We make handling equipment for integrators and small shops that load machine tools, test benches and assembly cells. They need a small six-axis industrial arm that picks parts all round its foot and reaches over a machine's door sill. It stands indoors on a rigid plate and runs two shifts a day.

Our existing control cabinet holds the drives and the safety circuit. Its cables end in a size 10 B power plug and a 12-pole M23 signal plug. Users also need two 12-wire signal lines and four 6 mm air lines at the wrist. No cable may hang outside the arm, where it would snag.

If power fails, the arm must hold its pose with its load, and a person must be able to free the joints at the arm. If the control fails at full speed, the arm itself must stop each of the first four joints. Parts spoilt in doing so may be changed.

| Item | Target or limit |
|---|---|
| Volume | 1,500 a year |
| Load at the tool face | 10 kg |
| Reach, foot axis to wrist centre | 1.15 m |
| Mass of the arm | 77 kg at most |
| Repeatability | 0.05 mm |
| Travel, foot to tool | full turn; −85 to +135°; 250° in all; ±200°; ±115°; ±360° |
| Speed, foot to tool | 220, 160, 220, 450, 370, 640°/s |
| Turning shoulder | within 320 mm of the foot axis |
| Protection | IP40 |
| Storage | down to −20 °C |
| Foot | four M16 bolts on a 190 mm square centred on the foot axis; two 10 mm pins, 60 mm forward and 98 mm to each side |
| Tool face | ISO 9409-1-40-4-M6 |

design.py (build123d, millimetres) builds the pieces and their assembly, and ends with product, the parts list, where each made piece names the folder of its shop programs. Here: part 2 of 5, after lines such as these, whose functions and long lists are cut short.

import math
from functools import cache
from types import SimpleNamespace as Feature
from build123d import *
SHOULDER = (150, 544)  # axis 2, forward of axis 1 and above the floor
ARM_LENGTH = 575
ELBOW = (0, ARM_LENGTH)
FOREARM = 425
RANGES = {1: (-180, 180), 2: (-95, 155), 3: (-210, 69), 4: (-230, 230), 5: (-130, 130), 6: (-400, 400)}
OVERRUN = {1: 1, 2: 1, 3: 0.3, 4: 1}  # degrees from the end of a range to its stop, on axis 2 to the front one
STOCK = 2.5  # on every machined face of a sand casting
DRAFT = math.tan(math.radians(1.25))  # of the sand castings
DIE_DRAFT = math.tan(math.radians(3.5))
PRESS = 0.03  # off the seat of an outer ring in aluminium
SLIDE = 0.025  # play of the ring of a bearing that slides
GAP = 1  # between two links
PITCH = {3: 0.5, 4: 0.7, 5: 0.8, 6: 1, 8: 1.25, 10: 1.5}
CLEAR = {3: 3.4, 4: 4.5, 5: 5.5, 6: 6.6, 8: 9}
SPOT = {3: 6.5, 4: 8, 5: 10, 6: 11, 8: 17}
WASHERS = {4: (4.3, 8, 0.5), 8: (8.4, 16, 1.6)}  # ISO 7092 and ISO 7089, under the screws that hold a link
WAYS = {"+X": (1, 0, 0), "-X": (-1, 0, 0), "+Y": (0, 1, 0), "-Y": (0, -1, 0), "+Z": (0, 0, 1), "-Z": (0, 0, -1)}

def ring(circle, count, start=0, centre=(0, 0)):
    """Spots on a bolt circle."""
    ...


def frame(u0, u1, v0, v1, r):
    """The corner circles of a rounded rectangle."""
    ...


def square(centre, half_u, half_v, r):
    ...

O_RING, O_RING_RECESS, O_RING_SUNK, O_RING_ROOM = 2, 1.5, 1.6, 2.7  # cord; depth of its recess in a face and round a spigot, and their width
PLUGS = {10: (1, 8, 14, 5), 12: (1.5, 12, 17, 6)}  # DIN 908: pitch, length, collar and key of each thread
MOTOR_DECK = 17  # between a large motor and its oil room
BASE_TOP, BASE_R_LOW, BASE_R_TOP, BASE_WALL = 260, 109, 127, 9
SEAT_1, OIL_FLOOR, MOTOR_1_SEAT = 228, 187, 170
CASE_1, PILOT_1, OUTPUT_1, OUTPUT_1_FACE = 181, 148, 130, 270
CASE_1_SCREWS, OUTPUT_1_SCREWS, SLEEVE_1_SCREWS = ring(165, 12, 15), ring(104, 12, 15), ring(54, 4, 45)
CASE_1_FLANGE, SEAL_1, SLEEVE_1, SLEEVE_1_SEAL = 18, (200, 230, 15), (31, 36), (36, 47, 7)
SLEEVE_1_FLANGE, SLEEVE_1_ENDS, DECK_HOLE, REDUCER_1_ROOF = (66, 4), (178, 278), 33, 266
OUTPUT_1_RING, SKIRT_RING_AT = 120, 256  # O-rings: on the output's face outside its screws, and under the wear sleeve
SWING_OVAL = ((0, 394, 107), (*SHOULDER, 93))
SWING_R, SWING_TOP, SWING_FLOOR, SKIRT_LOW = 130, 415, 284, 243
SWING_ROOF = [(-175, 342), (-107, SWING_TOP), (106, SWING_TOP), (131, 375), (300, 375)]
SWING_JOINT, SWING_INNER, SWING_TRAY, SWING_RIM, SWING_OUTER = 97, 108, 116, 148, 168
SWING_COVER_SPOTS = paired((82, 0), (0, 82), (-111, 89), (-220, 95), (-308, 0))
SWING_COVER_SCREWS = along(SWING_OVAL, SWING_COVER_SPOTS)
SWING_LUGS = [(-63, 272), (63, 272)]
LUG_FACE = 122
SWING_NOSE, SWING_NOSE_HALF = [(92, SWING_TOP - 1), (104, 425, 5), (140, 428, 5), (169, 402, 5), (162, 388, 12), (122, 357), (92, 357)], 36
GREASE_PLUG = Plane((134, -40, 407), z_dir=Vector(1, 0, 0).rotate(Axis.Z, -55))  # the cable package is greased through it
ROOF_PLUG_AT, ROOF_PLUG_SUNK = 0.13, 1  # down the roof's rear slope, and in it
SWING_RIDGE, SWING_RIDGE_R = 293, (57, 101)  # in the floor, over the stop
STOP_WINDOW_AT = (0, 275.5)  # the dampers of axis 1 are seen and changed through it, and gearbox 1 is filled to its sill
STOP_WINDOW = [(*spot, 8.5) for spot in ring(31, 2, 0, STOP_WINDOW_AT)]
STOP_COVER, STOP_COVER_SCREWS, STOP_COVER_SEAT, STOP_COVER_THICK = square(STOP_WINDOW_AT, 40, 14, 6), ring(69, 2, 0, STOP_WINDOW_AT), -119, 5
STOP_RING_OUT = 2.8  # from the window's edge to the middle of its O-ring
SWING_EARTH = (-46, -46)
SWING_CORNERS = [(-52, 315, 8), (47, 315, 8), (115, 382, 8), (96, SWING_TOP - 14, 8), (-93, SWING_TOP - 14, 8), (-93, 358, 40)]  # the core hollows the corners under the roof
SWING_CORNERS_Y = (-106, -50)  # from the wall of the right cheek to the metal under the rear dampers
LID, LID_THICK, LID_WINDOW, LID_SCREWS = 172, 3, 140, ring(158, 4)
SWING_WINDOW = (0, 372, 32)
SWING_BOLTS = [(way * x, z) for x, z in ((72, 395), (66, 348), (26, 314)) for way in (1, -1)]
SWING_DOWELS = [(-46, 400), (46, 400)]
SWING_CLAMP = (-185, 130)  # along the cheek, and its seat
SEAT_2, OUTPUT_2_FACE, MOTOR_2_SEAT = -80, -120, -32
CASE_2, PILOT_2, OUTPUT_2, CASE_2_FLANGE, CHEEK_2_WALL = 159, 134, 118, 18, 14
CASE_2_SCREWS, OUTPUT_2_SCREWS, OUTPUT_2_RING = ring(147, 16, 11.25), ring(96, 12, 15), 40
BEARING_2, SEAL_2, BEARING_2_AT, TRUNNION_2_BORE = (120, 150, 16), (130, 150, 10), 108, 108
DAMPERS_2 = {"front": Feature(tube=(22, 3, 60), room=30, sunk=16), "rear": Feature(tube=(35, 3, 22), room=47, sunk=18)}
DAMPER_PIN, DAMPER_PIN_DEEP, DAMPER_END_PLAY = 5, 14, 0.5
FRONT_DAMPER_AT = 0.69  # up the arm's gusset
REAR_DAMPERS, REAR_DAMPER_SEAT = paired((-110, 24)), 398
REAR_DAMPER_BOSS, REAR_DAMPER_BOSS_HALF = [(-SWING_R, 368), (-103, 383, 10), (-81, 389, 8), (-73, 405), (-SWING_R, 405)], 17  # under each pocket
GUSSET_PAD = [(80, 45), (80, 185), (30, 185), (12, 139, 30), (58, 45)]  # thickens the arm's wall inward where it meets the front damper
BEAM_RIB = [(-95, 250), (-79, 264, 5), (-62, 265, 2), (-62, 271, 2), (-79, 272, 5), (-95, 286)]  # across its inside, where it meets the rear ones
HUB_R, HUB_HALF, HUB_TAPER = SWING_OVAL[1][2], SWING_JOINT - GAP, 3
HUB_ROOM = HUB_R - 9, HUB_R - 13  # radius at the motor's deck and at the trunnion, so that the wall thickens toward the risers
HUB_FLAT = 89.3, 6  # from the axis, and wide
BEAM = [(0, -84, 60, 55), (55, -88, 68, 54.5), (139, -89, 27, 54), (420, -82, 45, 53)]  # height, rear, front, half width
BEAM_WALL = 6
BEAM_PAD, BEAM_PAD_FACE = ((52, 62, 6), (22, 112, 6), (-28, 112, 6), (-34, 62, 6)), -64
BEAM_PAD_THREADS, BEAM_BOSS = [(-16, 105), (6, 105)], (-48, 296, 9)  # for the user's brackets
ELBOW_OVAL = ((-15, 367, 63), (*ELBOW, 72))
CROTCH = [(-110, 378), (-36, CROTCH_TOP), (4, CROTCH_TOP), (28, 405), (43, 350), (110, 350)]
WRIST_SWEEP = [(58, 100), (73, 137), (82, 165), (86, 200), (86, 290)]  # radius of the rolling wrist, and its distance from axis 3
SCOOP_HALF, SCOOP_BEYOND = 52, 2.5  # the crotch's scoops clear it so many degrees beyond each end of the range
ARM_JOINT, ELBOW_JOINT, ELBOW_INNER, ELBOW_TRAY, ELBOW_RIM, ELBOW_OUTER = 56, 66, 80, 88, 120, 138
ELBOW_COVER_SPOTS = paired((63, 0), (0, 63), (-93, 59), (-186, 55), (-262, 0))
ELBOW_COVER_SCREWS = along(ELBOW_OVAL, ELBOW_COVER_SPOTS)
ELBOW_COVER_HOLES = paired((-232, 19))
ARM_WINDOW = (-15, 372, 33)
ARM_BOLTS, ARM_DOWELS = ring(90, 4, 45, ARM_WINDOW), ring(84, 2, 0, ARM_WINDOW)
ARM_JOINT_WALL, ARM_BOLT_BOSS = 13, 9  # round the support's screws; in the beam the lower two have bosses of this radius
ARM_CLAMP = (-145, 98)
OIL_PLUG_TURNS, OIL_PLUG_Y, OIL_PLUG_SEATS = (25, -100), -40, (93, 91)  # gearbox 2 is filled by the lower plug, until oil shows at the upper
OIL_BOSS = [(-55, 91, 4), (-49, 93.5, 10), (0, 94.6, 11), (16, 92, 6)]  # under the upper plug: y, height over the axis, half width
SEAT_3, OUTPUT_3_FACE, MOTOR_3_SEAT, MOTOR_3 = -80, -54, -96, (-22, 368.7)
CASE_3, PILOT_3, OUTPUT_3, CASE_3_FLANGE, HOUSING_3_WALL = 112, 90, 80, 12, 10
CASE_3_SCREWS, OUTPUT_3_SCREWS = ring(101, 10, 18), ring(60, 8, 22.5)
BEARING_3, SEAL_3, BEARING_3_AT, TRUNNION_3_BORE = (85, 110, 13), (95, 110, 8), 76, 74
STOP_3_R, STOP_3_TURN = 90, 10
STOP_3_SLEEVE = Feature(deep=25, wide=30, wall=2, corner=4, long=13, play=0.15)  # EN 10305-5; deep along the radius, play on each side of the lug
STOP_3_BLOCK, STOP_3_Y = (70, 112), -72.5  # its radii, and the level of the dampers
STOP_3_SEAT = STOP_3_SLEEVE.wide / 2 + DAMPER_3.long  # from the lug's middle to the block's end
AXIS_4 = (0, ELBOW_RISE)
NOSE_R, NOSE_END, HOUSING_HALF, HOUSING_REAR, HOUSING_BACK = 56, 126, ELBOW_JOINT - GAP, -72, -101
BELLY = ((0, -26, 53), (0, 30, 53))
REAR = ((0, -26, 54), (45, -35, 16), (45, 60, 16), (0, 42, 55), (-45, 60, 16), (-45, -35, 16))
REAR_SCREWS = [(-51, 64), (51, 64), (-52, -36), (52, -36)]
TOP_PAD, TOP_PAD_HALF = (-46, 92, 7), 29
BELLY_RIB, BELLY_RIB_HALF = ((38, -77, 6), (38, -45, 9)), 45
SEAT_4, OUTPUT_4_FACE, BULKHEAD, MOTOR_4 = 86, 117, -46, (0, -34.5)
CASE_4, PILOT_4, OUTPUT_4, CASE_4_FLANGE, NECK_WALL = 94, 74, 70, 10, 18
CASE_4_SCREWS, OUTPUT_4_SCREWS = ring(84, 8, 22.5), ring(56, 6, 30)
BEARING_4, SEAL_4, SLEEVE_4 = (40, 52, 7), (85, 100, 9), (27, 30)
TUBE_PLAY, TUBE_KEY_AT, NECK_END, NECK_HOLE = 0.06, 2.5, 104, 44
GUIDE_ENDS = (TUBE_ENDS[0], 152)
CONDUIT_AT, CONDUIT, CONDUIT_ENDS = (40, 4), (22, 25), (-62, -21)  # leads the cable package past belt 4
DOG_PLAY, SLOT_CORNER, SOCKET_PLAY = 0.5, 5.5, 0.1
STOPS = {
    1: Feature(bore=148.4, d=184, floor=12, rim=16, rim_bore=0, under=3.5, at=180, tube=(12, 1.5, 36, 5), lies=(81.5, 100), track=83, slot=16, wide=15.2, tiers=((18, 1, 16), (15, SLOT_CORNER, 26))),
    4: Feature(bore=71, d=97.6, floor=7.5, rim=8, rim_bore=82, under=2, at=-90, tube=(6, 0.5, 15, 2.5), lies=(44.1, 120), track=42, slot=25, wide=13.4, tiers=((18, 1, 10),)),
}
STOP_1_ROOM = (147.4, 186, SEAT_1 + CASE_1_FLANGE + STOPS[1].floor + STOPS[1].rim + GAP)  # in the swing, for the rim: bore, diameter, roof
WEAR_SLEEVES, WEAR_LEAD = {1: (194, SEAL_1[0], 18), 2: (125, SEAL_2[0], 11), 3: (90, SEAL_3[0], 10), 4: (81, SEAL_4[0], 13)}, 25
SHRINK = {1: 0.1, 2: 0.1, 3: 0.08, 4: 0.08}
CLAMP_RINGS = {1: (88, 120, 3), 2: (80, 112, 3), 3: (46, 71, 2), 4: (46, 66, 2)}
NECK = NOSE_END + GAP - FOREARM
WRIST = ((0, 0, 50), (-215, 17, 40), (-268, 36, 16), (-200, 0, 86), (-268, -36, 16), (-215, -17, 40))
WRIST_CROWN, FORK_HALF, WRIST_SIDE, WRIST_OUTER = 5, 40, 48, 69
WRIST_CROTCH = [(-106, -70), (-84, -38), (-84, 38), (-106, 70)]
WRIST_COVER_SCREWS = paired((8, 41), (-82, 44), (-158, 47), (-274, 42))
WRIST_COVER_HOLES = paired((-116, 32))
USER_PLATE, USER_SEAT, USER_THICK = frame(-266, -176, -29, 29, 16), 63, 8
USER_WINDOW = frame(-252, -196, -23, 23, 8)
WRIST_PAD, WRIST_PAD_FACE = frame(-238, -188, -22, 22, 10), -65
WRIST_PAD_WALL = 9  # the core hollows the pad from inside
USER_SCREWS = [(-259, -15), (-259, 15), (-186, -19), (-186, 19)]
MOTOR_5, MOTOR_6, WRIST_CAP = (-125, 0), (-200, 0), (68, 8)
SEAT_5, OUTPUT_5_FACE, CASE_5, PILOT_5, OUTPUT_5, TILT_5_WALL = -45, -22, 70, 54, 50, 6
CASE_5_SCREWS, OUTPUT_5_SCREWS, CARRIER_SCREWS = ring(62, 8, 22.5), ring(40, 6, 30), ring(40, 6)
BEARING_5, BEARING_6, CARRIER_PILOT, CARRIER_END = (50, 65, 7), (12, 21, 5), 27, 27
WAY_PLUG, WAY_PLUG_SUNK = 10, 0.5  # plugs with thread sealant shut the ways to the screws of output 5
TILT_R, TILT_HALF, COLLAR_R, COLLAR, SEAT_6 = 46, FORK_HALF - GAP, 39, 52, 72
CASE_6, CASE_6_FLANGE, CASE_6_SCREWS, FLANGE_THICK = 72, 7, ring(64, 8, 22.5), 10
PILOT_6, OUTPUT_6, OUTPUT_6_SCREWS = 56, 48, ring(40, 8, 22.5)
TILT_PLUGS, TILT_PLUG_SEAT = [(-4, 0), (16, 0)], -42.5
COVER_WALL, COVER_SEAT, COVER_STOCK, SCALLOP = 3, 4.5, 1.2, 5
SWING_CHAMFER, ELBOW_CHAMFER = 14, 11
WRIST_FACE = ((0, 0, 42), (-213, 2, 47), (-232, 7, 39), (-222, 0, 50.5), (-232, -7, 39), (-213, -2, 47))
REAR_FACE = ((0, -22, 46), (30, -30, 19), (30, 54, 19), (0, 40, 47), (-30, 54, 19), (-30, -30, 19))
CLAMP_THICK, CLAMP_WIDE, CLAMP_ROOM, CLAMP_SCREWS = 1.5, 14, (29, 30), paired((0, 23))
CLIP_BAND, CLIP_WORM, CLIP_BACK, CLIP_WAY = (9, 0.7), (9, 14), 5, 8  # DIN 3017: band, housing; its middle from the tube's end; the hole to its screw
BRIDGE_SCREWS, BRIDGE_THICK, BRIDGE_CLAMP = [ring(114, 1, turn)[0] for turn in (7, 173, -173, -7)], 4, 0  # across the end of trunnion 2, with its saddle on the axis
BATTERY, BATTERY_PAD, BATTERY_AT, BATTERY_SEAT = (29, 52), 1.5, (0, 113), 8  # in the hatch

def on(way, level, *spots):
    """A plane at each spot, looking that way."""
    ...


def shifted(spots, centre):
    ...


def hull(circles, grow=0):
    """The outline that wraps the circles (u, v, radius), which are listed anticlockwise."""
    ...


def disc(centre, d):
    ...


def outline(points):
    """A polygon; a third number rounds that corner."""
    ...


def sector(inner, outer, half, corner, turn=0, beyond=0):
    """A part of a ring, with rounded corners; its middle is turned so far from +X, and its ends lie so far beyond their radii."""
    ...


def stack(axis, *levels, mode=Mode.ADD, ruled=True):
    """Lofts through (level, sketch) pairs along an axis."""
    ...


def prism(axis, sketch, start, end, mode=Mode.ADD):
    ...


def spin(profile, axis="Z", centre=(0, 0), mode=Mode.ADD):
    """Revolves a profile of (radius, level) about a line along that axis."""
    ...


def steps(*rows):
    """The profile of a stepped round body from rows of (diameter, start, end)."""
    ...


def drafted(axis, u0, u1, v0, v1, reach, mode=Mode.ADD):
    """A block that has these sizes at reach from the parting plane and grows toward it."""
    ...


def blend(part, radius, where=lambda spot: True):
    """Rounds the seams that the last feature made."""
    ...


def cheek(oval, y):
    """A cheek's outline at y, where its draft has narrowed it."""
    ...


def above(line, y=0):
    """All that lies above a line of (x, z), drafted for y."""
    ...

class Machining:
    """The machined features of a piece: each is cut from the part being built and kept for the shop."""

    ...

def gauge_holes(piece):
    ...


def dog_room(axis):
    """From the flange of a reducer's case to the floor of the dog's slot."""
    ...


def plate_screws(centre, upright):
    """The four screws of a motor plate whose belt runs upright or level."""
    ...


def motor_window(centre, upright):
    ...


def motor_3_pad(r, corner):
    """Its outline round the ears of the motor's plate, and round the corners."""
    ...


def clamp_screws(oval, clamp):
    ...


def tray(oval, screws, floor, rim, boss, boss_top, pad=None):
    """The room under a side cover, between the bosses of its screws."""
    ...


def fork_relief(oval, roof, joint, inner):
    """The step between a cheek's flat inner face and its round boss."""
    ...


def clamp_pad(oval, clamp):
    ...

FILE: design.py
@cache
def swing_skin():
    """The swing with its right cheek, as mould and fork core form it."""
    rim, joint, low = -SWING_RIM - STOCK, SWING_JOINT + STOCK, BASE_TOP + GAP - STOCK
    with BuildPart() as fork:
        stack("Y", (-SWING_INNER, above(SWING_ROOF, SWING_INNER)), (0, above(SWING_ROOF)), (140, above(SWING_ROOF, 140)))
        stack("Y", (-SWING_INNER - 1, disc(SHOULDER, 2 * HUB_R + 8)), (STOCK - SWING_JOINT, disc(SHOULDER, 2 * HUB_R + 2)), mode=Mode.SUBTRACT)
        spin(steps((OUTPUT_2 - 2 * STOCK, OUTPUT_2_FACE + STOCK, -114 + STOCK), (CASE_2 + 2, -114 + STOCK, -90)), "Y", SHOULDER)
    with BuildPart() as skirt:
        spin(steps((SEAL_1[0] + 2 * STOCK, 220, 275)))
        drafted("Y", -200, 200, SKIRT_LOW - STOCK, 500, 110, Mode.INTERSECT)
    with BuildPart() as nose:
        extrude(Plane.XZ * outline(SWING_NOSE), SWING_NOSE_HALF, both=True, taper=math.degrees(DRAFT))
        add(GREASE_PLUG * Solid.make_cone(10, 19, 18, Plane((0, 0, 0), z_dir=(0, 0, -1))))
    with BuildPart() as skin:
        spin([(0, 250), (BASE_R_TOP - 0.3, 250), (SWING_R + 1, 440), (0, 440)])
        stack("Y", (rim, cheek(SWING_OVAL, rim)), (0, cheek(SWING_OVAL, 0)), (joint, cheek(SWING_OVAL, joint)))
        blend(skin, 6, lambda spot: spot.Y < -10 and spot.Z < SWING_TOP - 5)
        for x, z in SWING_LUGS:
            lug = square((x, z), 10, 10, 3)
            stack("Y", (-LUG_FACE - STOCK, hull(lug)), (-95, hull(lug, 1)), (95, hull(lug, 1)), (LUG_FACE + STOCK, hull(lug)))
        drafted("Y", -200, 300, low + 0.4, 700, 153, Mode.INTERSECT)
        add(skirt.part)
        stack("Y", (joint, hull(SWING_OVAL, -STOCK - 2)), (140, hull(SWING_OVAL, -STOCK - 1)), mode=Mode.SUBTRACT)
        add(fork.part, mode=Mode.SUBTRACT)
        add(nose.part)
        add(tray(SWING_OVAL, SWING_COVER_SCREWS, -SWING_TRAY, -SWING_RIM, 2 * HUB_R - 2, OUTPUT_2_FACE - CHEEK_2_WALL - STOCK), mode=Mode.SUBTRACT)
    return skin.part

@cache
def swing_room():
    """The core of the swing, with its prints."""
    floor = SWING_FLOOR + STOCK
    with BuildPart() as corners:
        prism("Y", outline(SWING_CORNERS), *SWING_CORNERS_Y)
        fillet(corners.edges().filter_by(Plane.XZ), 6)
    with BuildPart() as room:
        spin([(0, floor), (SWING_R - 11, floor, 8), (SWING_R - 9, 379, 10), (84, SWING_TOP - 14, 8), (0, SWING_TOP - 14)])
        prism("Y", outline([(70, 370), (119, 370, 5), (134, 387, 5), (121, SWING_TOP - 14, 5), (70, SWING_TOP - 14)]), 12 - SWING_NOSE_HALF, SWING_NOSE_HALF - 12)
        inner, outer = SWING_RIDGE_R
        spin([(inner - 4, floor - 1), (outer + 4, floor - 1), (outer, SWING_RIDGE, 4), (inner, SWING_RIDGE, 2)], mode=Mode.SUBTRACT)
        prism("X", hull(square(STOP_WINDOW_AT, 45, 23, 8)), -SWING_R, 6 - outer, Mode.SUBTRACT)
        prism("Z", outline([(-140, SWING_CORNERS_Y[0]), (140, SWING_CORNERS_Y[0]), (140, 83), (-140, 83)]), 250, 450, Mode.INTERSECT)
        add(corners.part)
        for _, y in REAR_DAMPERS:
            prism("Y", outline(REAR_DAMPER_BOSS), y - REAR_DAMPER_BOSS_HALF, y + REAR_DAMPER_BOSS_HALF, Mode.SUBTRACT)
        spin(steps((181, 205, REDUCER_1_ROOF - STOCK), (OUTPUT_1 - 2 * STOCK, REDUCER_1_ROOF - STOCK, OUTPUT_1_FACE - STOCK), (65, OUTPUT_1_FACE - STOCK, 350), (LID_WINDOW, 350, SWING_TOP + 30)))
        bore, d, roof = STOP_1_ROOM
        spin([(bore / 2 + STOCK, SKIRT_LOW), (d / 2 - STOCK, SKIRT_LOW), (d / 2 - STOCK, roof - STOCK, 3), (bore / 2 + STOCK, roof - STOCK, 3)])
        prism("Y", hull([SWING_WINDOW]), 60, 150)
    return room.part


def front_damper_seat():
    """It lies parallel to the arm's gusset where that meets the damper."""
    foot, top = (Vector(front + DRAFT * 1.2 * half, 0, z) for z, _, front, half in BEAM[1:3])
    out = (top - foot).normalized().rotate(Axis.Y, 90)
    seat = Plane(foot + (top - foot) * FRONT_DAMPER_AT + out * DAMPERS_2["front"].tube[0], (0, 1, 0), -out)
    return Plane(Pos(SHOULDER[0], 0, SHOULDER[1]) * Rot(0, RANGES[2][1] + OVERRUN[2], 0) * seat.location)


def roof_plug():
    (x0, z0), (x1, z1) = SWING_ROOF[1], SWING_ROOF[0]
    down = Vector(x1 - x0, 0, z1 - z0)
    return Plane(Vector(x0, 0, z0) + down * ROOF_PLUG_AT, (0, 1, 0), down.rotate(Axis.Y, 90)).offset(-ROOF_PLUG_SUNK)


DAMPER_2_SEATS = {"front": [front_damper_seat()], "rear": [Plane((*spot, REAR_DAMPER_SEAT), (0, 1, 0), (0, 0, 1)) for spot in REAR_DAMPERS]}
ROOF_PLUG = roof_plug()


@cache
def make_swing():
    low, cheek_back, (bore, room, roof) = BASE_TOP + GAP, OUTPUT_2_FACE - CHEEK_2_WALL, STOP_1_ROOM
    with BuildPart() as swing:
        add(swing_skin())
        add(swing_room(), mode=Mode.SUBTRACT)
        with Machining("Swing") as cut:
            cut.face("skirt", "-Z", SKIRT_LOW, disc((0, 0), 212))
            cut.spigot("wear sleeve seat", on("-Z", SKIRT_LOW)[0], WEAR_SLEEVES[1][0] + SHRINK[1], low - SKIRT_LOW, 290, lead=1)
            cut.neck("O-ring groove", on("-Z", SKIRT_RING_AT)[0], WEAR_SLEEVES[1][0])
            cut.relief("room for the reducer", on("-Z", SKIRT_LOW)[0], room, REDUCER_1_ROOF - SKIRT_LOW)
            cut.channel("room for the stop", "-Z", REDUCER_1_ROOF - 1, roof, [(0, 0, (bore + room) / 4)], (room - bore) / 2)
            cut.bore("reducer pilot", on("-Z", REDUCER_1_ROOF)[0], OUTPUT_1, OUTPUT_1_FACE - REDUCER_1_ROOF)
            cut.channel("O-ring groove", "-Z", OUTPUT_1_FACE - 0.5, OUTPUT_1_FACE + O_RING_RECESS, [(0, 0, (OUTPUT_1_RING + O_RING) / 2)], O_RING_ROOM)
            cut.dog_slot(1, "-Z", roof - 1, SEAT_1 + CASE_1_FLANGE + dog_room(1))
            cut.output_slot(1, "-Z", OUTPUT_1_FACE)
            cut.relief("sleeve way", on("-Z", OUTPUT_1_FACE)[0], 70, 19)
            cut.drill("reducer screws", on("-Z", OUTPUT_1_FACE, *OUTPUT_1_SCREWS), CLEAR[8], 18)

            cut.relief("lid seat", on("+Z", SWING_TOP)[0], LID + 1, LID_THICK + 1, over=1)
            cut.relief("reducer screw seat", on("+Z", SWING_RIDGE + 1)[0], CLAMP_RINGS[1][1] + 1, SWING_RIDGE + 1 - SWING_FLOOR)
            cut.tap("earth screw", on("+Z", SWING_RIDGE, SWING_EARTH), 4, 8, jig=True)
            cut.tap("lid screws", on("+Z", SWING_TOP - LID_THICK - 1, *LID_SCREWS), 4, 9)

            cut.face("cover face", "-Y", -SWING_RIM, hull(SWING_OVAL))
            cut.relief("output screw seat", on("-Y", cheek_back - 4, SHOULDER)[0], 116, 4)
            cut.tap("cover screws", on("-Y", -SWING_RIM, *SWING_COVER_SCREWS), 4, 9)

            cut.pocket("support joint", "+Y", 135, SWING_JOINT, hull(SWING_OVAL, -1))
            cut.face("hub face", "+Y", -SWING_JOINT, disc(SHOULDER, 2 * HUB_R + 6), high=4)
            cut.relief("room for the reducer", on("+Y", -SWING_JOINT, SHOULDER)[0], CASE_2 + 7, 17)
            cut.bore("reducer pilot", on("+Y", -114, SHOULDER)[0], OUTPUT_2, -114 - OUTPUT_2_FACE, lead=0)
            cut.relief("O-ring recess", on("+Y", OUTPUT_2_FACE, SHOULDER)[0], OUTPUT_2_RING + 2 * O_RING, O_RING_RECESS)
            cut.drill("output screws", on("+Y", OUTPUT_2_FACE, *shifted(OUTPUT_2_SCREWS, SHOULDER)), CLEAR[8], CHEEK_2_WALL + 1)
            cut.output_slot(2, "+Y", OUTPUT_2_FACE, SHOULDER)
            cut.tap("support screws", on("+Y", SWING_JOINT, *SWING_BOLTS), 8, 19)
            cut.ream("support dowels", on("+Y", SWING_JOINT, *SWING_DOWELS), 8, 10)
            cut.mark("axis 1 mark", on("-Y", -BASE_R_TOP, (0, low + 3))[0], 8)
            for end, seats in DAMPER_2_SEATS.items():
                cut.damper_pockets(end, seats)
            cut.tap("grease plug", [GREASE_PLUG], 10, 30, 1, jig=True)
            cut.plug_seat("roof plug", [ROOF_PLUG], 12)
            cut.drill("roof plug way", [ROOF_PLUG], 10.5, 24)
            cut.pocket("stop cover seat", "-X", -SWING_R, STOP_COVER_SEAT, hull([(u, v if v > STOP_WINDOW_AT[1] else BASE_TOP - r, r) for u, v, r in STOP_COVER], 0.5))
            cut.pocket("stop window", "-X", STOP_COVER_SEAT - 1, -STOPS[1].track - 3, hull(STOP_WINDOW))
            cut.channel("O-ring groove", "-X", STOP_COVER_SEAT - 0.5, STOP_COVER_SEAT + O_RING_RECESS, [(u, v, r + STOP_RING_OUT) for u, v, r in STOP_WINDOW], O_RING_ROOM)
            cut.tap("stop cover screws", on("-X", STOP_COVER_SEAT, *STOP_COVER_SCREWS), 4, 9)
            for way in ("-Y", "+Y"):
                lugs = on(way, sum(WAYS[way]) * LUG_FACE, *SWING_LUGS)
                cut.spot("transport lugs", lugs, 28, 4)
                cut.tap("transport lugs", lugs, 6, 10)
        gauge_holes("Swing")
    return swing.part


def support_skin(oval, roof, screws, root, joint, inner, floor, rim, bearing, bearing_at, window, clamp):
    """A bolted cheek as the mould forms it; it parts in the middle of its floor."""
    part, shoulder = (inner + floor) / 2, bearing_at + bearing[2]
    with BuildPart() as skin:
        stack("Y", (root - STOCK, cheek(oval, 2 * part - root + STOCK)), (part, cheek(oval, part)), (rim + STOCK, cheek(oval, rim + STOCK)))
        add(fork_relief(oval, roof, root, inner), mode=Mode.SUBTRACT)
        if joint > root:
            prism("Y", disc(oval[1], 2 * oval[1][2] + 14), root - 10, joint - STOCK, Mode.SUBTRACT)
        add(tray(oval, screws, floor, rim, 2 * oval[1][2] - 2, shoulder + 6, clamp_pad(oval, clamp)), mode=Mode.SUBTRACT)
        for (x, z, r), y0, y1 in ((window, root - 5, floor + 5), ((*oval[1][:2], bearing[1] / 2 - 8), joint - 5, shoulder + 10)):
            spin([(0, y0), (r + 2 * DRAFT * (part - y0), y0), (r, part), (r + 2 * DRAFT * (y1 - part), y1), (0, y1)], "Y", (x, z), Mode.SUBTRACT)
    return skin.part


def machine_support(cut, oval, screws, root, joint, floor, rim, bearing, bearing_at, bolts, dowels, dowel, clamp):
    cut.face("joint face", "-Y", root, hull([oval[0]], 22), high=4)
    cut.face("hub face", "-Y", joint, hull([oval[1]], 5), high=4)
    cut.bore("bearing and seal seat", on("-Y", joint, oval[1])[0], bearing[1] - PRESS, bearing_at + bearing[2] - joint, lead=1)
    cut.relief("cable way", on("-Y", bearing_at + bearing[2], oval[1])[0], bearing[1] - 8, 8)
    cut.drill("support screws", on("-Y", root, *bolts), CLEAR[8], floor - root)
    cut.ream("dowel", on("-Y", root, dowels[0]), dowel, 11)
    cut.slot("dowel slot", on("-Y", root, dowels[1])[0], dowel)
    cut.face("cover face", "+Y", rim, hull(oval))
    cut.spot("support screws", on("+Y", floor - 2, *bolts), SPOT[8], 8)
    cut.tap("cover screws", on("+Y", rim, *screws), 4, 9)
    cut.pocket("clamp seat", "+Y", clamp[1] + 4, clamp[1], hull(clamp_pad(oval, clamp)[0], 2))
    cut.tap("clamp screws", on("+Y", clamp[1], *clamp_screws(oval, clamp)), 4, 8)


@cache
def swing_support_skin():
    return support_skin(SWING_OVAL, [(x, z - 2) for x, z in SWING_ROOF], SWING_COVER_SCREWS, SWING_JOINT, SWING_JOINT, SWING_INNER, SWING_TRAY, SWING_RIM, BEARING_2, BEARING_2_AT, SWING_WINDOW, SWING_CLAMP)


@cache
def make_swing_support():
    with BuildPart() as support:
        add(swing_support_skin())
        with Machining("Swing support") as cut:
            machine_support(cut, SWING_OVAL, SWING_COVER_SCREWS, SWING_JOINT, SWING_JOINT, SWING_TRAY, SWING_RIM, BEARING_2, BEARING_2_AT, SWING_BOLTS, SWING_DOWELS, 8, SWING_CLAMP)
    return support.part


# Lower arm


def beam(z, rear, front, half, wall=0):
    """The beam's section: flat in front, with broad chamfers behind."""
    rear, front, half, ridge = rear + wall, front - wall, half - wall, DRAFT * 1.2 * half
    side = [(front, half, 11 - wall), (rear + 17 - wall / 2, half, 12 - wall), (rear, half - 15 + wall / 2, 12 - wall)]
    return z, outline([(front + ridge, 0), *side, (rear - ridge, 0), *[(x, -y, r) for x, y, r in reversed(side)]])


OIL_PLUGS = [Plane(Vector(0, OIL_PLUG_Y, 0) + out * seat, (0, 1, 0), out) for out, seat in zip((Vector(1, 0, 0).rotate(Axis.Y, -turn) for turn in OIL_PLUG_TURNS), OIL_PLUG_SEATS)]

# Where the stop's lug lies at each end of its travel, in degrees from +X
STOP_3_ENDS = STOP_3_TURN - RANGES[3][1] - OVERRUN[3], STOP_3_TURN - RANGES[3][0] + OVERRUN[3] - 360
DAMPER_3_SEATS = [Plane(Pos(0, 0, ARM_LENGTH) * Rot(0, -end, 0) * on(way, side * STOP_3_SEAT, (STOP_3_R, STOP_3_Y))[0].location) for end, way, side in zip(STOP_3_ENDS, ("+Z", "-Z"), (-1, 1))]


@cache
def scoops(grow=0):
    """The room that the wrist takes out of the crotch at both ends of the elbow's range."""
    with BuildPart() as sweep:
        spin([(0, WRIST_SWEEP[0][1]), *[(r + grow, x) for r, x in WRIST_SWEEP], (0, WRIST_SWEEP[-1][1])], "X", AXIS_4)
        prism("Y", disc((0, 0), 700), -SCOOP_HALF - grow, SCOOP_HALF + grow, Mode.INTERSECT)
    return [Pos(0, 0, ARM_LENGTH) * Rot(0, end + way * SCOOP_BEYOND, 0) * sweep.part for end, way in zip(RANGES[3], (-1, 1))]


@cache
def arm_skin():
    """The lower arm with its right cheek, as mould and fork core form it."""
    rim, joint, end = -ELBOW_RIM - STOCK, ARM_JOINT + STOCK, HUB_HALF + STOCK
    track, tip = SEAL_2[0] / 2 + STOCK, BEARING_2_AT + BEARING_2[2] + STOCK
    with BuildPart() as fork:
        stack("Y", (-ELBOW_INNER, above(CROTCH, ELBOW_INNER)), (0, above(CROTCH)), (70, above(CROTCH, 70)))
        fillet([e for e in fork.faces().sort_by(Axis.Y)[0].edges() if e.bounding_box().max.Z < 450], 8)
        stack("Y", (-ELBOW_INNER - 1, disc(ELBOW, 2 * ELBOW_OVAL[1][2] + 8)), (STOCK - ELBOW_JOINT, disc(ELBOW, 2 * ELBOW_OVAL[1][2] + 2)), mode=Mode.SUBTRACT)
        (front, rear), (inner, outer) = STOP_3_ENDS, STOP_3_BLOCK
        block = lambda g: Pos(ELBOW) * sector(inner - g, outer + g, (front - rear) / 2, 3 + g, (front + rear) / 2, STOCK + g - STOP_3_SEAT)
        stack("Y", (-ELBOW_INNER - 1, block(1)), (STOCK - ELBOW_JOINT, block(0)), mode=Mode.SUBTRACT)
    with BuildSketch() as hub:
        with BuildLine():
            for y in (-end, end):
                ThreePointArc((HUB_R, 0), (HUB_R - 0.45 * HUB_TAPER, y / 2), (HUB_R - HUB_TAPER, y))
            Polyline((HUB_R - HUB_TAPER, end), (0, end), (0, -end), (HUB_R - HUB_TAPER, -end))
        make_face()
    with BuildPart() as skin:
        revolve(hub.sketch, Axis.Y)
        stack("Z", *[beam(*row) for row in BEAM])
        blend(skin, 10)
        spin([(0, end - 5), (track + 10, end - 5), (track + 10, end), (track + 1, end, 3), (track, tip), (0, tip)], "Y")
        stack("Y", (-45, hull(BEAM_PAD, 2)), (-61, hull(BEAM_PAD)), (BEAM_PAD_FACE, hull(BEAM_PAD, -3)))
        stack("Y", *[(y, Rot(0, 0, OIL_PLUG_TURNS[0]) * outline([(high - 6, -half - 6), (high, -half, 4), (high, half, 4), (high - 6, half + 6)])) for y, high, half in OIL_BOSS])
        stack("Y", (50, hull([BEAM_BOSS], 1)), (joint, hull([BEAM_BOSS])))
        stack("Y", (rim, cheek(ELBOW_OVAL, rim)), (0, cheek(ELBOW_OVAL, 0)), (joint, cheek(ELBOW_OVAL, joint)))
        blend(skin, 4, lambda spot: spot.Y < -30 and spot.Z < ELBOW_OVAL[0][1])
        stack("X", (-80, hull(((-16, 296, 9), (16, 296, 9)))), (-90, hull(((-14, 296, 6), (14, 296, 6)))))
        add(fork.part, mode=Mode.SUBTRACT)
        add(scoops(), mode=Mode.SUBTRACT)
        pad = motor_3_pad(7, 11.5), MOTOR_3_SEAT - STOCK
        add(tray(ELBOW_OVAL, ELBOW_COVER_SCREWS, -ELBOW_TRAY, -ELBOW_RIM, 2 * ELBOW_OVAL[1][2] - 2, -ELBOW_TRAY - 2, pad), mode=Mode.SUBTRACT)
        seat, pilot = CASE_3 / 2 + 1 - STOCK, PILOT_3 / 2 - STOCK
        spin([(0, -ELBOW_TRAY - 4), (seat, -ELBOW_TRAY - 4), (seat - 0.5, SEAT_3 - STOCK, 2), (pilot, SEAT_3 - STOCK), (pilot - 1, 4 - ELBOW_JOINT), (0, 4 - ELBOW_JOINT)], "Y", ELBOW, Mode.SUBTRACT)
    return skin.part


@cache
def arm_room():
    """The core of the lower arm, with its prints."""
    seat, oil, bore, wall = MOTOR_2_SEAT + STOCK, MOTOR_2_SEAT - MOTOR_DECK, TRUNNION_2_BORE / 2 - STOCK, ARM_JOINT - ARM_JOINT_WALL
    with BuildPart() as relief:
        spin([(58, seat + 8), (58, oil + 9, 4), (HUB_R - 9.5, oil + 9, 4), (HUB_R - 9.5, seat + 8)], "Y")
        add([plug * Solid.make_box(50, 22, 60, Plane((-25, -11, -50))) for plug in OIL_PLUGS], mode=Mode.SUBTRACT)
    with BuildPart() as room:
        stack("Z", *[beam(*row, BEAM_WALL) for row in BEAM])
        prism("Y", outline([(-120, 20), (80, 20), (80, ARM_WINDOW[1]), (-120, ARM_WINDOW[1])]), -70, 70, Mode.INTERSECT)
        prism("Y", disc((0, 0), 2 * HUB_R), -70, seat, Mode.SUBTRACT)
        for stiffener in GUSSET_PAD, BEAM_RIB:
            prism("Y", outline(stiffener), -70, 70, Mode.SUBTRACT)
        spin([(0, -135), (CASE_2 / 2 - 1.5, -135), (CASE_2 / 2 - 1.5, SEAT_2 - STOCK, 3), (PILOT_2 / 2 - STOCK, SEAT_2 - STOCK), (PILOT_2 / 2 - STOCK, oil - 9), (HUB_R - 11, oil - 9, 4), (HUB_R - 11, oil, 4), (14, oil), (14, MOTOR_2_SEAT - 6),
              (32.5, MOTOR_2_SEAT - 6, 3), (32.5, seat), (HUB_ROOM[0], seat, 6), (HUB_ROOM[1], HUB_HALF - 9, 6), (bore + 11, HUB_HALF - 9), (bore, HUB_HALF - 1), (bore, 160), (0, 160)], "Y")
        add(relief.part)
        spin([(0, -ELBOW_INNER), (53, -ELBOW_INNER, 6), (53, wall, 6), (0, wall)], "Y", ARM_WINDOW)
        for x, z in ARM_BOLTS[2:]:
            spin([(0, wall), (ARM_BOLT_BOSS, wall, 1), (ARM_BOLT_BOSS + 0.3, wall + 3, 3), (ARM_BOLT_BOSS + 5, wall + 6), (0, wall + 6)], "Y", (x, z), Mode.SUBTRACT)
        prism("Y", above([(x - BEAM_WALL - 1, z - BEAM_WALL) for x, z in CROTCH[2:]]), -90, 60, Mode.SUBTRACT)
        add(scoops(BEAM_WALL), mode=Mode.SUBTRACT)
        prism("Y", hull([ARM_WINDOW]), wall - 1, 95)
        prism("Y", hull(motor_window(MOTOR_3, True)), -150, -70)
    return room.part


@cache
def make_lower_arm():
    tip = BEARING_2_AT + BEARING_2[2]
    with BuildPart() as arm:
        add(arm_skin())
        add(arm_room(), mode=Mode.SUBTRACT)
        with Machining("Lower arm") as cut:
            cut.face("trunnion end", "+Y", tip, disc((0, 0), 142))
            cut.spigot("bearing seat", on("+Y", tip)[0], BEARING_2[0] - SLIDE, BEARING_2[2] + GAP, 142, lead=1)
            cut.spigot("wear sleeve seat", on("+Y", BEARING_2_AT - GAP)[0], WEAR_SLEEVES[2][0] + SHRINK[2], WEAR_SLEEVES[2][2], 2 * HUB_R + 4)
            cut.relief("motor way", on("+Y", tip)[0], TRUNNION_2_BORE, tip - HUB_HALF + 12)
            cut.relief("motor seat", on("+Y", MOTOR_2_SEAT + 4)[0], TRUNNION_2_BORE - 1, 4)
            cut.large_motor_seat("+Y", MOTOR_2_SEAT, (0, 0))
            cut.tap("cable bridge screws", on("+Y", tip, *BRIDGE_SCREWS), 3, 8)
            cut.face("support joint", "+Y", ARM_JOINT, hull([ELBOW_OVAL[0]], 26), high=4)
            cut.tap("bracket thread", on("+Y", ARM_JOINT, BEAM_BOSS), 8, 11)
            cut.tap("support screws", on("+Y", ARM_JOINT, *ARM_BOLTS), 8, ARM_JOINT_WALL + 2 * PITCH[8])
            cut.ream("support dowels", on("+Y", ARM_JOINT, *ARM_DOWELS), 6, 10)
            cut.face("elbow face", "+Y", -ELBOW_JOINT, hull([ELBOW_OVAL[1], *[(seat.origin.X, seat.origin.Z, 22) for seat in DAMPER_3_SEATS[::-1]]], 5), high=4)
            for end, side in zip(STOP_3_ENDS, (-1, 1)):
                room = square((STOP_3_R + 5, side * (STOP_3_SEAT - 7)), 20, 7, SLOT_CORNER)
                cut.pocket("damper seat", "+Y", -ELBOW_JOINT + 1, GAP - ELBOW_INNER, Pos(ELBOW) * Rot(0, 0, end) * hull(room))
            for seat in DAMPER_3_SEATS:
                cut.jig_drill("damper stem", [seat], DAMPER_PIN + SOCKET_PLAY, DAMPER_PIN_DEEP)

            cut.face("cover face", "-Y", -ELBOW_RIM, hull(ELBOW_OVAL))
            cut.face("hub face", "-Y", -HUB_HALF, disc((0, 0), 2 * HUB_R + 4))
            for side in (1, -1):
                cut.pocket("clamping flat", "-Y", -HUB_HALF, HUB_FLAT[1] - HUB_HALF, hull(square((side * (HUB_FLAT[0] + 12), 0), 12, 26, 8.5)))
            cut.relief("reducer 2 seat", on("-Y", -HUB_HALF)[0], CASE_2 + 2, HUB_HALF + SEAT_2)
            cut.bore("reducer 2 pilot", on("-Y", SEAT_2)[0], PILOT_2, 24, lead=1)
            cut.tap("reducer 2 screws", on("-Y", SEAT_2, *CASE_2_SCREWS), 6, 14)
            cut.drill("oil way", on("-Y", MOTOR_2_SEAT - MOTOR_DECK, *[ring(112, 1, turn)[0] for turn in OIL_PLUG_TURNS]), 6, 9, over=1)
            cut.relief("reducer 3 seat", on("-Y", -ELBOW_RIM, ELBOW)[0], CASE_3 + 2, ELBOW_RIM + SEAT_3)
            cut.bore("reducer 3 pilot", on("-Y", SEAT_3, ELBOW)[0], PILOT_3, -SEAT_3 - ELBOW_JOINT + 3)
            cut.tap("reducer 3 screws", on("-Y", SEAT_3, *shifted(CASE_3_SCREWS, ELBOW)), 5, 16)
            cut.pocket("motor plate seat", "-Y", MOTOR_3_SEAT - 4, MOTOR_3_SEAT, hull(motor_3_pad(8, 8)))
            cut.tap("motor plate screws", on("-Y", MOTOR_3_SEAT, *plate_screws(MOTOR_3, True)), 4, 9)
            cut.tap("cover screws", on("-Y", -ELBOW_RIM, *ELBOW_COVER_SCREWS), 4, 9)
            cut.tap("bracket threads", on("-Y", BEAM_PAD_FACE, *BEAM_PAD_THREADS), 4, 8, jig=True)

            for plug, seat in zip(OIL_PLUGS, OIL_PLUG_SEATS):
                cut.spot("oil plug seat", [plug], 20, 4)
                cut.tap("oil plug", [plug], 10, 10, 1)
                cut.drill("oil plug way", [plug], 6, seat - 55)
        gauge_holes("Lower arm")
    return arm.part


@cache
def arm_support_skin():
    return support_skin(ELBOW_OVAL, [(x, z - 2) for x, z in CROTCH], ELBOW_COVER_SCREWS, ARM_JOINT, ELBOW_JOINT, ELBOW_INNER, ELBOW_TRAY, ELBOW_RIM, BEARING_3, BEARING_3_AT, ARM_WINDOW, ARM_CLAMP)


@cache
def make_arm_support():
    with BuildPart() as support:
        add(arm_support_skin())
        with Machining("Arm support") as cut:
            machine_support(cut, ELBOW_OVAL, ELBOW_COVER_SCREWS, ARM_JOINT, ELBOW_JOINT, ELBOW_TRAY, ELBOW_RIM, BEARING_3, BEARING_3_AT, ARM_BOLTS, ARM_DOWELS, 6, ARM_CLAMP)
    return support.part


# Elbow housing


def stop_lug(inward=0):
    """The corner circles of the stop's lug; its ledge reaches so much further toward the axis."""
    sleeve = STOP_3_SLEEVE
    off = sleeve.wall + sleeve.play
    deep, wide = sleeve.deep / 2 - off, sleeve.wide / 2 - off
    corners = frame(STOP_3_R - deep - inward, STOP_3_R + deep, -wide, wide, sleeve.corner - sleeve.wall)
    return [(*tuple(Vector(u, v).rotate(Axis.Z, STOP_3_TURN))[:2], r) for u, v, r in corners]


LUG, LEDGE = stop_lug(), stop_lug(35)

@cache
def housing_skin():
    barrel, end, track, tip = ELBOW_OVAL[1][2] - 1, HOUSING_HALF + STOCK, WEAR_SLEEVES[3][0] / 2 + STOCK, BEARING_3_AT + BEARING_3[2] + STOCK
    sunk = ((0, -23, 50), (40, -30, 16), (36, 46, 16), (0, 40, 50), (-36, 46, 16), (-40, -30, 16))
    with BuildPart() as skin:
        prism("X", hull(BELLY), -55, 80)
        spin([(0, -120), (130, -120), (130, 120), (0, 120)], "Z", (-53, 0), Mode.INTERSECT)
        blend(skin, 24)
        add(Solid.make_cylinder(NOSE_R, NOSE_END + 68, Plane((-60, *AXIS_4), (0, 0, 1), (1, 0, 0))))
        blend(skin, 10, lambda spot: spot.X > -54)
        spin([(0, -end), (barrel - DRAFT * end, -end), (barrel, 0), (barrel - DRAFT * end, end), (track + 1, end, 3), (track, tip), (0, tip)], "Y")
        blend(skin, 6)
        stack("X", (HOUSING_REAR - 8, hull(REAR)), (-50, hull(REAR)), (-18, hull(sunk)))
        stack("Y", (-end, hull(LEDGE, STOCK + 1)), (-30, hull(LEDGE, STOCK + 5)))
        blend(skin, 5, lambda spot: spot.Y > 1 - end)
        stack("Y", (-end - STOP_3_SLEEVE.long, hull(LUG, STOCK - 0.5)), (1 - end, hull(LUG, STOCK)))
        stack("Y", *[(way * y, hull([TOP_PAD], grow)) for way, y, grow in ((-1, TOP_PAD_HALF, -1), (1, 0, 0), (1, TOP_PAD_HALF, -1))])
        stack("Y", (-BELLY_RIB_HALF, hull(BELLY_RIB)), (0, hull(BELLY_RIB, DRAFT * BELLY_RIB_HALF)), (BELLY_RIB_HALF, hull(BELLY_RIB)))
        drafted("Y", HOUSING_REAR - STOCK, NOSE_END + STOCK, -200, 200, tip + 1, Mode.INTERSECT)
    return skin.part


@cache
def housing_room():
    """The core of the elbow housing, with its prints."""
    wall, bulkhead, bore = OUTPUT_3_FACE + HOUSING_3_WALL + STOCK, BULKHEAD + 9, TRUNNION_3_BORE / 2 - STOCK
    with BuildPart() as rear:
        prism("X", hull(((0, -26, 48.5), (0, 41, 49.5))), HOUSING_REAR - 35, BULKHEAD - STOCK)
        fillet(rear.faces().sort_by(Axis.X)[-1].edges(), 3)
        for spot in REAR_SCREWS:
            prism("X", disc(spot, 12), HOUSING_REAR - 40, BULKHEAD, Mode.SUBTRACT)
    with BuildPart() as room:
        spin([(0, wall), (63, wall, 5), (63, HOUSING_HALF - 9, 5), (0, HOUSING_HALF - 9)], "Y")
        stack("X", (-50, hull(BELLY, -6)), (44, hull(BELLY, -6)), (65, hull(BELLY, -18)))
        spin([(0, -50), (NOSE_R - 7, -50), (NOSE_R - 7, SEAT_4 - 17, 5), (0, SEAT_4 - 17)], "X", AXIS_4)
        prism("Z", outline([(bulkhead, wall), (50, wall), (62, -60), (150, -60), (150, 90), (bulkhead, 90)]), -100, 120, Mode.INTERSECT)
        spin([(0, bulkhead - 6), (BEARING_4[1] / 2 - 4.5, bulkhead - 6), (BEARING_4[1] / 2 + 2, bulkhead), (0, bulkhead)], "X", AXIS_4)
        spin(steps((BEARING_4[1] - 9, -60, 0), (PILOT_4 - 2 * STOCK, 0, SEAT_4 + STOCK), (CASE_4 - 3, SEAT_4 + STOCK, NOSE_END + 35)), "X", AXIS_4)
        spin(steps((OUTPUT_3 - 2 * STOCK, -95, OUTPUT_3_FACE - STOCK), (39, OUTPUT_3_FACE - STOCK, 0), (2 * bore, 0, 120)), "Y")
        prism("X", hull(motor_window(MOTOR_4, True)), -60, -20)
        add(rear.part)
    return room.part


@cache
def make_housing():
    tip, wall, lug_end = BEARING_3_AT + BEARING_3[2], OUTPUT_3_FACE + HOUSING_3_WALL, -HOUSING_HALF - STOP_3_SLEEVE.long
    with BuildPart() as housing:
        add(housing_skin())
        add(housing_room(), mode=Mode.SUBTRACT)
        with Machining("Housing") as cut:
            cut.face("trunnion end", "+Y", tip, disc((0, 0), 102))
            cut.spigot("bearing seat", on("+Y", tip)[0], BEARING_3[0] - SLIDE, BEARING_3[2] + GAP, 102, lead=1)
            cut.spigot("wear sleeve seat", on("+Y", BEARING_3_AT - GAP)[0], WEAR_SLEEVES[3][0] + SHRINK[3], WEAR_SLEEVES[3][2], 146)
            cut.relief("cable way", on("+Y", tip)[0], TRUNNION_3_BORE, tip - HOUSING_HALF + 12)

            cut.face("stop lug", "-Y", lug_end, hull(LUG, 20))
            cut.edge("stop lug", "-Y", lug_end - 1, -HOUSING_HALF, LUG, 20)
            cut.relief("side face", on("-Y", -HOUSING_HALF - 4)[0], 146, 4)
            cut.bore("reducer 3 pilot", on("-Y", -HOUSING_HALF)[0], OUTPUT_3, HOUSING_HALF + OUTPUT_3_FACE)
            cut.relief("centre hole", on("-Y", OUTPUT_3_FACE)[0], 44, HOUSING_3_WALL + 4)
            cut.back_face("output screw seat", on("-Y", wall)[0], 72, 44)
            cut.drill("output screws", on("-Y", OUTPUT_3_FACE, *OUTPUT_3_SCREWS), CLEAR[6], HOUSING_3_WALL + 1)
            cut.output_slot(3, "-Y", OUTPUT_3_FACE)

            cut.face("nose", "+X", NOSE_END, disc(AXIS_4, 2 * NOSE_R + 4))
            cut.bore("seal seat", on("+X", NOSE_END, AXIS_4)[0], SEAL_4[1], SEAL_4[2] + 1)
            cut.relief("reducer 4 seat", on("+X", NOSE_END - SEAL_4[2] - 1, AXIS_4)[0], STOPS[4].d + 0.4, NOSE_END - SEAL_4[2] - 1 - SEAT_4)
            cut.bore("reducer 4 pilot", on("+X", SEAT_4, AXIS_4)[0], PILOT_4, 19)
            cut.tap("reducer 4 screws", on("+X", SEAT_4, *shifted(CASE_4_SCREWS, AXIS_4)), 5, 19, jig=True)

            cut.face("cover face", "-X", HOUSING_REAR, hull(REAR, 2))
            cut.pocket("motor plate seat", "-X", BULKHEAD - 5, BULKHEAD, hull(((0, -28, 46), (0, 40, 44))))
            cut.bore("tube bearing seat", on("-X", BULKHEAD, AXIS_4)[0], BEARING_4[1] + SLIDE, BEARING_4[2] + 3)
            cut.relief("conduit seat", on("-X", HOUSING_REAR, CONDUIT_AT)[0], CONDUIT[1] + 0.1, BULKHEAD + 14 - HOUSING_REAR)
            cut.tap("motor plate screws", on("-X", BULKHEAD, *plate_screws(MOTOR_4, True)), 4, 11)
            cut.tap("cover screws", on("-X", HOUSING_REAR, *REAR_SCREWS), 4, 9)
        gauge_holes("Housing")
    return housing.part


# Wrist


def fork_gap(half, z=0):
    return outline([(-120, -half - DRAFT * abs(z)), (80, -half - DRAFT * abs(z)), (80, half + DRAFT * abs(z)), (-120, half + DRAFT * abs(z))])


@cache
def wrist_skin():
    side, spigot = WRIST_SIDE + 6, NECK_END - FOREARM
    grow = WRIST_CROWN * (1 - (side / WRIST_SIDE) ** 2)
    with BuildPart() as fork:
        stack("Z", *[(z, fork_gap(FORK_HALF - STOCK - 1.5, z)) for z in (-70, 0, 70)])
        (x0, z0), (x1, z1) = WRIST_CROTCH[2:]
        prism("Y", outline([(x0, -z1 - 10), (90, -z1 - 10), (90, z1 + 10), (x0, z1 + 10), (x1, z1), (x0 - 1, z0, 10), (x0, 0), (x0 - 1, -z0, 10), (x1, -z1)]), -60, 60, Mode.INTERSECT)
    with BuildPart() as neck:
        spin(steps((SEAL_4[0] + 2 * STOCK, spigot - 8, NECK + 5)), "X")
        drafted("Z", spigot - STOCK, 0, -80, 80, 50, Mode.INTERSECT)
    with BuildPart() as skin:
        stack("Y", (-side, hull(WRIST, grow)), (0, hull(WRIST, WRIST_CROWN)), (side, hull(WRIST, grow)), ruled=False)
        stack("Z", (50, hull(USER_PLATE, 4)), (USER_SEAT + STOCK, hull(USER_PLATE)))
        stack("Z", (-50, hull(WRIST_PAD, 6)), (WRIST_PAD_FACE, hull(WRIST_PAD)))
        drafted("Z", -400, 100, -WRIST_SIDE - STOCK, WRIST_SIDE + STOCK, 70, Mode.INTERSECT)
        spin([(0, NECK - 8), (NOSE_R, NECK - 8), (NOSE_R, -287), (WRIST_SIDE - 2, -284), (0, -284)], "X")
        drafted("Z", NECK - STOCK, 100, -80, 80, 70, Mode.INTERSECT)
        add(neck.part)
        add(fork.part, mode=Mode.SUBTRACT)
    return skin.part


@cache
def wrist_room():
    """The core of the wrist body, with its prints."""
    seat = OUTPUT_4_FACE + NECK_WALL - FOREARM + STOCK
    with BuildPart() as room:
        prism("Y", outline([(-277, -50, 10), (-108, -49, 6), (-91, -33, 4), (-91, 33, 4), (-108, 49, 6), (-277, 50, 10)]), 1 - FORK_HALF, FORK_HALF - 1)
        fillet(room.edges().filter_by(Plane.XZ), 3)
        spin(steps((39, -350, seat), (74, seat, -260)), "X")
        spin(steps((WRIST_CAP[0] - 2 * STOCK, -100, -55)), "X")
        prism("Y", hull(motor_window(MOTOR_5, False)), -80, 0)
        prism("Y", hull(motor_window(MOTOR_6, False)), 0, 80)
        prism("Y", hull(frame(-262, -172, -32, 32, 12)), -80, 0)
        prism("Y", hull(frame(-190, -100, -32, 32, 12)), 0, 80)
        prism("Z", hull(USER_WINDOW), 30, 90)
        stack("Z", (-45, hull(WRIST_PAD)), (WRIST_PAD_FACE + WRIST_PAD_WALL, hull(WRIST_PAD, -7)))
    return room.part


@cache
def make_wrist_body():
    output, end, crotch = OUTPUT_4_FACE - FOREARM, NECK_END - FOREARM, WRIST_CROTCH[1][0]
    with BuildPart() as wrist:
        add(wrist_skin())
        add(wrist_room(), mode=Mode.SUBTRACT)
        with Machining("Wrist body") as cut:
            for way in ("-Y", "+Y"):
                side = sum(WAYS[way]) * WRIST_SIDE
                cut.pocket("cover face", way, side * 1.25, side, hull(frame(-286.5, 64, -70, 70, 11)))
                cut.tap("cover screws", on(way, side, *WRIST_COVER_SCREWS), 4, 13)
                cut.tap("motor plate screws", on(way, side, *plate_screws(MOTOR_5 if way == "-Y" else MOTOR_6, False)), 4, 11)
            cut.relief("reducer 5 seat", on("-Y", -WRIST_SIDE)[0], CASE_5 + 1, WRIST_SIDE + SEAT_5)
            cut.bore("reducer 5 pilot", on("-Y", SEAT_5)[0], PILOT_5, 11)
            cut.tap("reducer 5 screws", on("-Y", SEAT_5, *CASE_5_SCREWS), 3, 10)
            cut.drill("way to the cable clip", on("-Y", -WRIST_SIDE, (GUIDE_ENDS[1] - CLIP_BACK - FOREARM, (SLEEVE_4[1] + CLIP_WORM[0]) / 2)), CLIP_WAY, 21)
            cut.bore("bearing seat", on("+Y", WRIST_SIDE)[0], BEARING_5[1] + SLIDE, 2 * BEARING_5[2])

            cut.face("neck end", "-X", end, disc((0, 0), 96))
            cut.spigot("wear sleeve seat", on("-X", end)[0], WEAR_SLEEVES[4][0] + SHRINK[4], NECK - end, 2 * NOSE_R + 6)
            cut.bore("reducer 4 pilot", on("-X", end)[0], OUTPUT_4, output - end)
            cut.dog_slot(4, "-X", end, SEAT_4 + CASE_4_FLANGE + dog_room(4) - FOREARM)
            cut.relief("cable way", on("-X", output)[0], NECK_HOLE, NECK_WALL + 4)
            cut.back_face("output screw seat", on("-X", output + NECK_WALL)[0], 68, NECK_HOLE)
            cut.drill("output screws", on("-X", output, *OUTPUT_4_SCREWS), CLEAR[5], NECK_WALL + 1)
            cut.output_slot(4, "-X", output)

            cut.face("user plate seat", "+Z", USER_SEAT, hull(USER_PLATE, 3), high=4)
            cut.tap("user plate screws", on("+Z", USER_SEAT, *USER_SCREWS), 3, 7)
            for way in ("+Z", "-Z"):
                cut.pocket("fork", way, sum(WAYS[way]) * 62, -sum(WAYS[way]), hull(frame(crotch + 1, 70, -FORK_HALF, FORK_HALF, 10.5)))
            cut.bore("cap seat", on("+X", crotch + 3)[0], WRIST_CAP[0], 12, lead=0)
        gauge_holes("Wrist body")
    return wrist.part


@cache
def tilt_skin():
    with BuildPart() as skin:
        spin(steps((2 * TILT_R, -50, 50)), "Y")
        drafted("Z", -100, 100, -TILT_HALF - STOCK, TILT_HALF + STOCK, 50, Mode.INTERSECT)
        spin([(0, 5), (34, 5), (34, COLLAR - 2, 2), (COLLAR_R - 0.5, COLLAR, 1.5), (COLLAR_R - 0.5, SEAT_6 + 8), (0, SEAT_6 + 8)], "X")
        drafted("Z", -100, SEAT_6 + STOCK, -100, 100, 50, Mode.INTERSECT)
    return skin.part


@cache
def tilt_room():
    """The core of the tilt housing, with its prints."""
    wall = OUTPUT_5_FACE + TILT_5_WALL + 1.5
    with BuildPart() as room:
        spin([(0, wall), (32, wall, 4), (32, CARRIER_END, 4), (11.5, CARRIER_END), (11.5, 65), (0, 65)], "Y")
        spin([(0, 20), (16, 20), (16, 40.5), (PILOT_6 / 2 - STOCK, 40.5, 3), (PILOT_6 / 2 - STOCK, 105), (0, 105)], "X")
    return room.part


@cache
def make_tilt_housing():
    wall = OUTPUT_5_FACE + TILT_5_WALL
    with BuildPart() as tilt:
        add(tilt_skin())
        add(tilt_room(), mode=Mode.SUBTRACT)
        with Machining("Tilt housing") as cut:
            cut.face("left side", "+Y", TILT_HALF, disc((0, 0), 2 * TILT_R + 2))
            cut.bore("carrier pilot", on("+Y", TILT_HALF)[0], CARRIER_PILOT, TILT_HALF - CARRIER_END + 1, lead=1)
            cut.spot("output screw ways", on("+Y", wall, *OUTPUT_5_SCREWS), WASHERS[4][1] + 0.5, TILT_HALF - wall + 1)
            cut.tap("plugs of the screw ways", on("+Y", TILT_HALF, *OUTPUT_5_SCREWS), WAY_PLUG, TILT_HALF - CARRIER_END + 2, PLUGS[WAY_PLUG][0])
            cut.drill("output screws", on("+Y", wall, *OUTPUT_5_SCREWS), CLEAR[4], TILT_5_WALL + 1)
            cut.tap("carrier screws", on("+Y", TILT_HALF, *CARRIER_SCREWS), 3, 8)
            cut.face("right side", "-Y", -TILT_HALF, disc((0, 0), 2 * TILT_R + 2))
            cut.relief("room for the reducer", on("-Y", -TILT_HALF)[0], PILOT_5 + 2, 6)
            cut.bore("reducer 5 pilot", on("-Y", 6 - TILT_HALF)[0], OUTPUT_5, TILT_HALF - 6 + OUTPUT_5_FACE, lead=1)
            cut.output_dowel(5, "-Y", OUTPUT_5_FACE, depth=TILT_5_WALL + 2)
            cut.face("collar", "+X", SEAT_6, disc((0, 0), 2 * COLLAR_R + 2))
            cut.bore("reducer 6 pilot", on("+X", SEAT_6)[0], PILOT_6, 34, lead=1)
            cut.tap("reducer 6 screws", on("+X", SEAT_6, *CASE_6_SCREWS), 3, 8)
            cut.spot("grease plug seats", on("-X", TILT_PLUG_SEAT, *TILT_PLUGS), 15, 4)
            cut.tap("grease plugs", on("-X", TILT_PLUG_SEAT, *TILT_PLUGS), 10, 14, 1)
        gauge_holes("Tilt housing")
    return tilt.part


# Covers, each with its rim on z = 0


def outward(circles, spot):
    """The way from a spot to the nearest side of an outline."""
    nearest = hull(circles).outer_wire().distance_to_with_closest_points(Vector(*spot))[1]
    return (nearest - Vector(*spot)).normalized()


def scallops(circles, screws, r, start, end, ways=None):
    """Drafted notches that open outward from the screws, 2 r wide at their seats."""
    for k, spot in enumerate(screws):
        out = Vector(*spot) + 16 * (ways[k] if ways else outward(circles, spot))
        notch = lambda z: (z, hull(((*spot, r), (out.X, out.Y, r)), DIE_DRAFT * (z - COVER_SEAT)))
        stack("Z", notch(start), notch(end), mode=Mode.SUBTRACT)


def cover_shell(rim, face, high, skirt, screws, wall=COVER_WALL, scallop=SCALLOP, bosses=()):
    """A die-cast cover with a chamfered flank, as it leaves the die."""
    with BuildPart() as room:
        stack("Z", (-2, hull(rim, -wall)), (skirt - wall / 3, hull(rim, -wall - DIE_DRAFT * (skirt + 1))), (high - wall, hull(face, -wall * 0.6)))
        fillet(room.faces().sort_by(Axis.Z)[-1].edges(), 1)
        scallops(rim, screws, scallop + wall - 0.5, -3, high)
        for spot in bosses:
            stack("Z", (high - 9, disc(spot, 8.5)), (high, disc(spot, 10)), mode=Mode.SUBTRACT)
    with BuildPart() as cover:
        stack("Z", (-COVER_STOCK, hull(rim)), (skirt, hull(rim, -DIE_DRAFT * skirt / 2)), (high, hull(face)))
        fillet(cover.faces().sort_by(Axis.Z)[-1].edges(), 3)
        add(room.part, mode=Mode.SUBTRACT)
        scallops(rim, screws, scallop, COVER_SEAT, high + 1)
    return cover.part


def machined_cover(piece, blank, rim, screws, high=0, bosses=(), sunk=False):
    with BuildPart() as cover:
        add(blank)
        with Machining(piece) as cut:
            cut.face("rim", "-Z", 0, hull(rim, 2), high=COVER_STOCK + 0.5)
            cut.drill("screw holes", on("-Z", 0, *screws), CLEAR[4], COVER_SEAT + 0.3)
            if sunk:
                cut.spot("seats for user brackets", on("+Z", high - 1, *bosses), 9, 1.5)
            if bosses:
                cut.tap("threads for user brackets", on("+Z", high - sunk, *bosses), 4, 4.5 - sunk / 2)
    return cover.part


def levelled(oval, y, grow=0):
    """A cheek's outline at y, with its second centre at the origin and its first on -X."""
    return tuple((u, 0, circle[2] - DRAFT * y + grow) for u, circle in zip((-math.dist(oval[0][:2], oval[1][:2]), 0), oval))


@cache
def swing_cover_blank():
    return cover_shell(levelled(SWING_OVAL, SWING_RIM), levelled(SWING_OVAL, SWING_RIM, -SWING_CHAMFER), SWING_OUTER - SWING_RIM, 6, SWING_COVER_SPOTS)


@cache
def make_swing_cover():
    return machined_cover("Swing cover", swing_cover_blank(), levelled(SWING_OVAL, SWING_RIM), SWING_COVER_SPOTS)


@cache
def elbow_cover_blank():
    return cover_shell(levelled(ELBOW_OVAL, ELBOW_RIM), levelled(ELBOW_OVAL, ELBOW_RIM, -ELBOW_CHAMFER), ELBOW_OUTER - ELBOW_RIM, 6, ELBOW_COVER_SPOTS, bosses=ELBOW_COVER_HOLES)


@cache
def make_elbow_cover():
    return machined_cover("Elbow cover", elbow_cover_blank(), levelled(ELBOW_OVAL, ELBOW_RIM), ELBOW_COVER_SPOTS, ELBOW_OUTER - ELBOW_RIM, ELBOW_COVER_HOLES, sunk=True)


@cache
def wrist_cover_blank():
    return cover_shell(WRIST, WRIST_FACE, WRIST_OUTER - WRIST_SIDE, 6, WRIST_COVER_SCREWS, 2.5, 4.2, WRIST_COVER_HOLES)


@cache
def make_wrist_cover():
    return machined_cover("Wrist cover", wrist_cover_blank(), WRIST, WRIST_COVER_SCREWS, WRIST_OUTER - WRIST_SIDE, WRIST_COVER_HOLES)


@cache
def rear_cover_blank():
    return cover_shell(REAR, REAR_FACE, HOUSING_REAR - HOUSING_BACK, 8, REAR_SCREWS)


@cache
def make_rear_cover():
    return machined_cover("Rear cover", rear_cover_blank(), REAR, REAR_SCREWS)


def battery_screws():
    return shifted([(v, u) for u, v in CLAMP_SCREWS], BATTERY_AT)
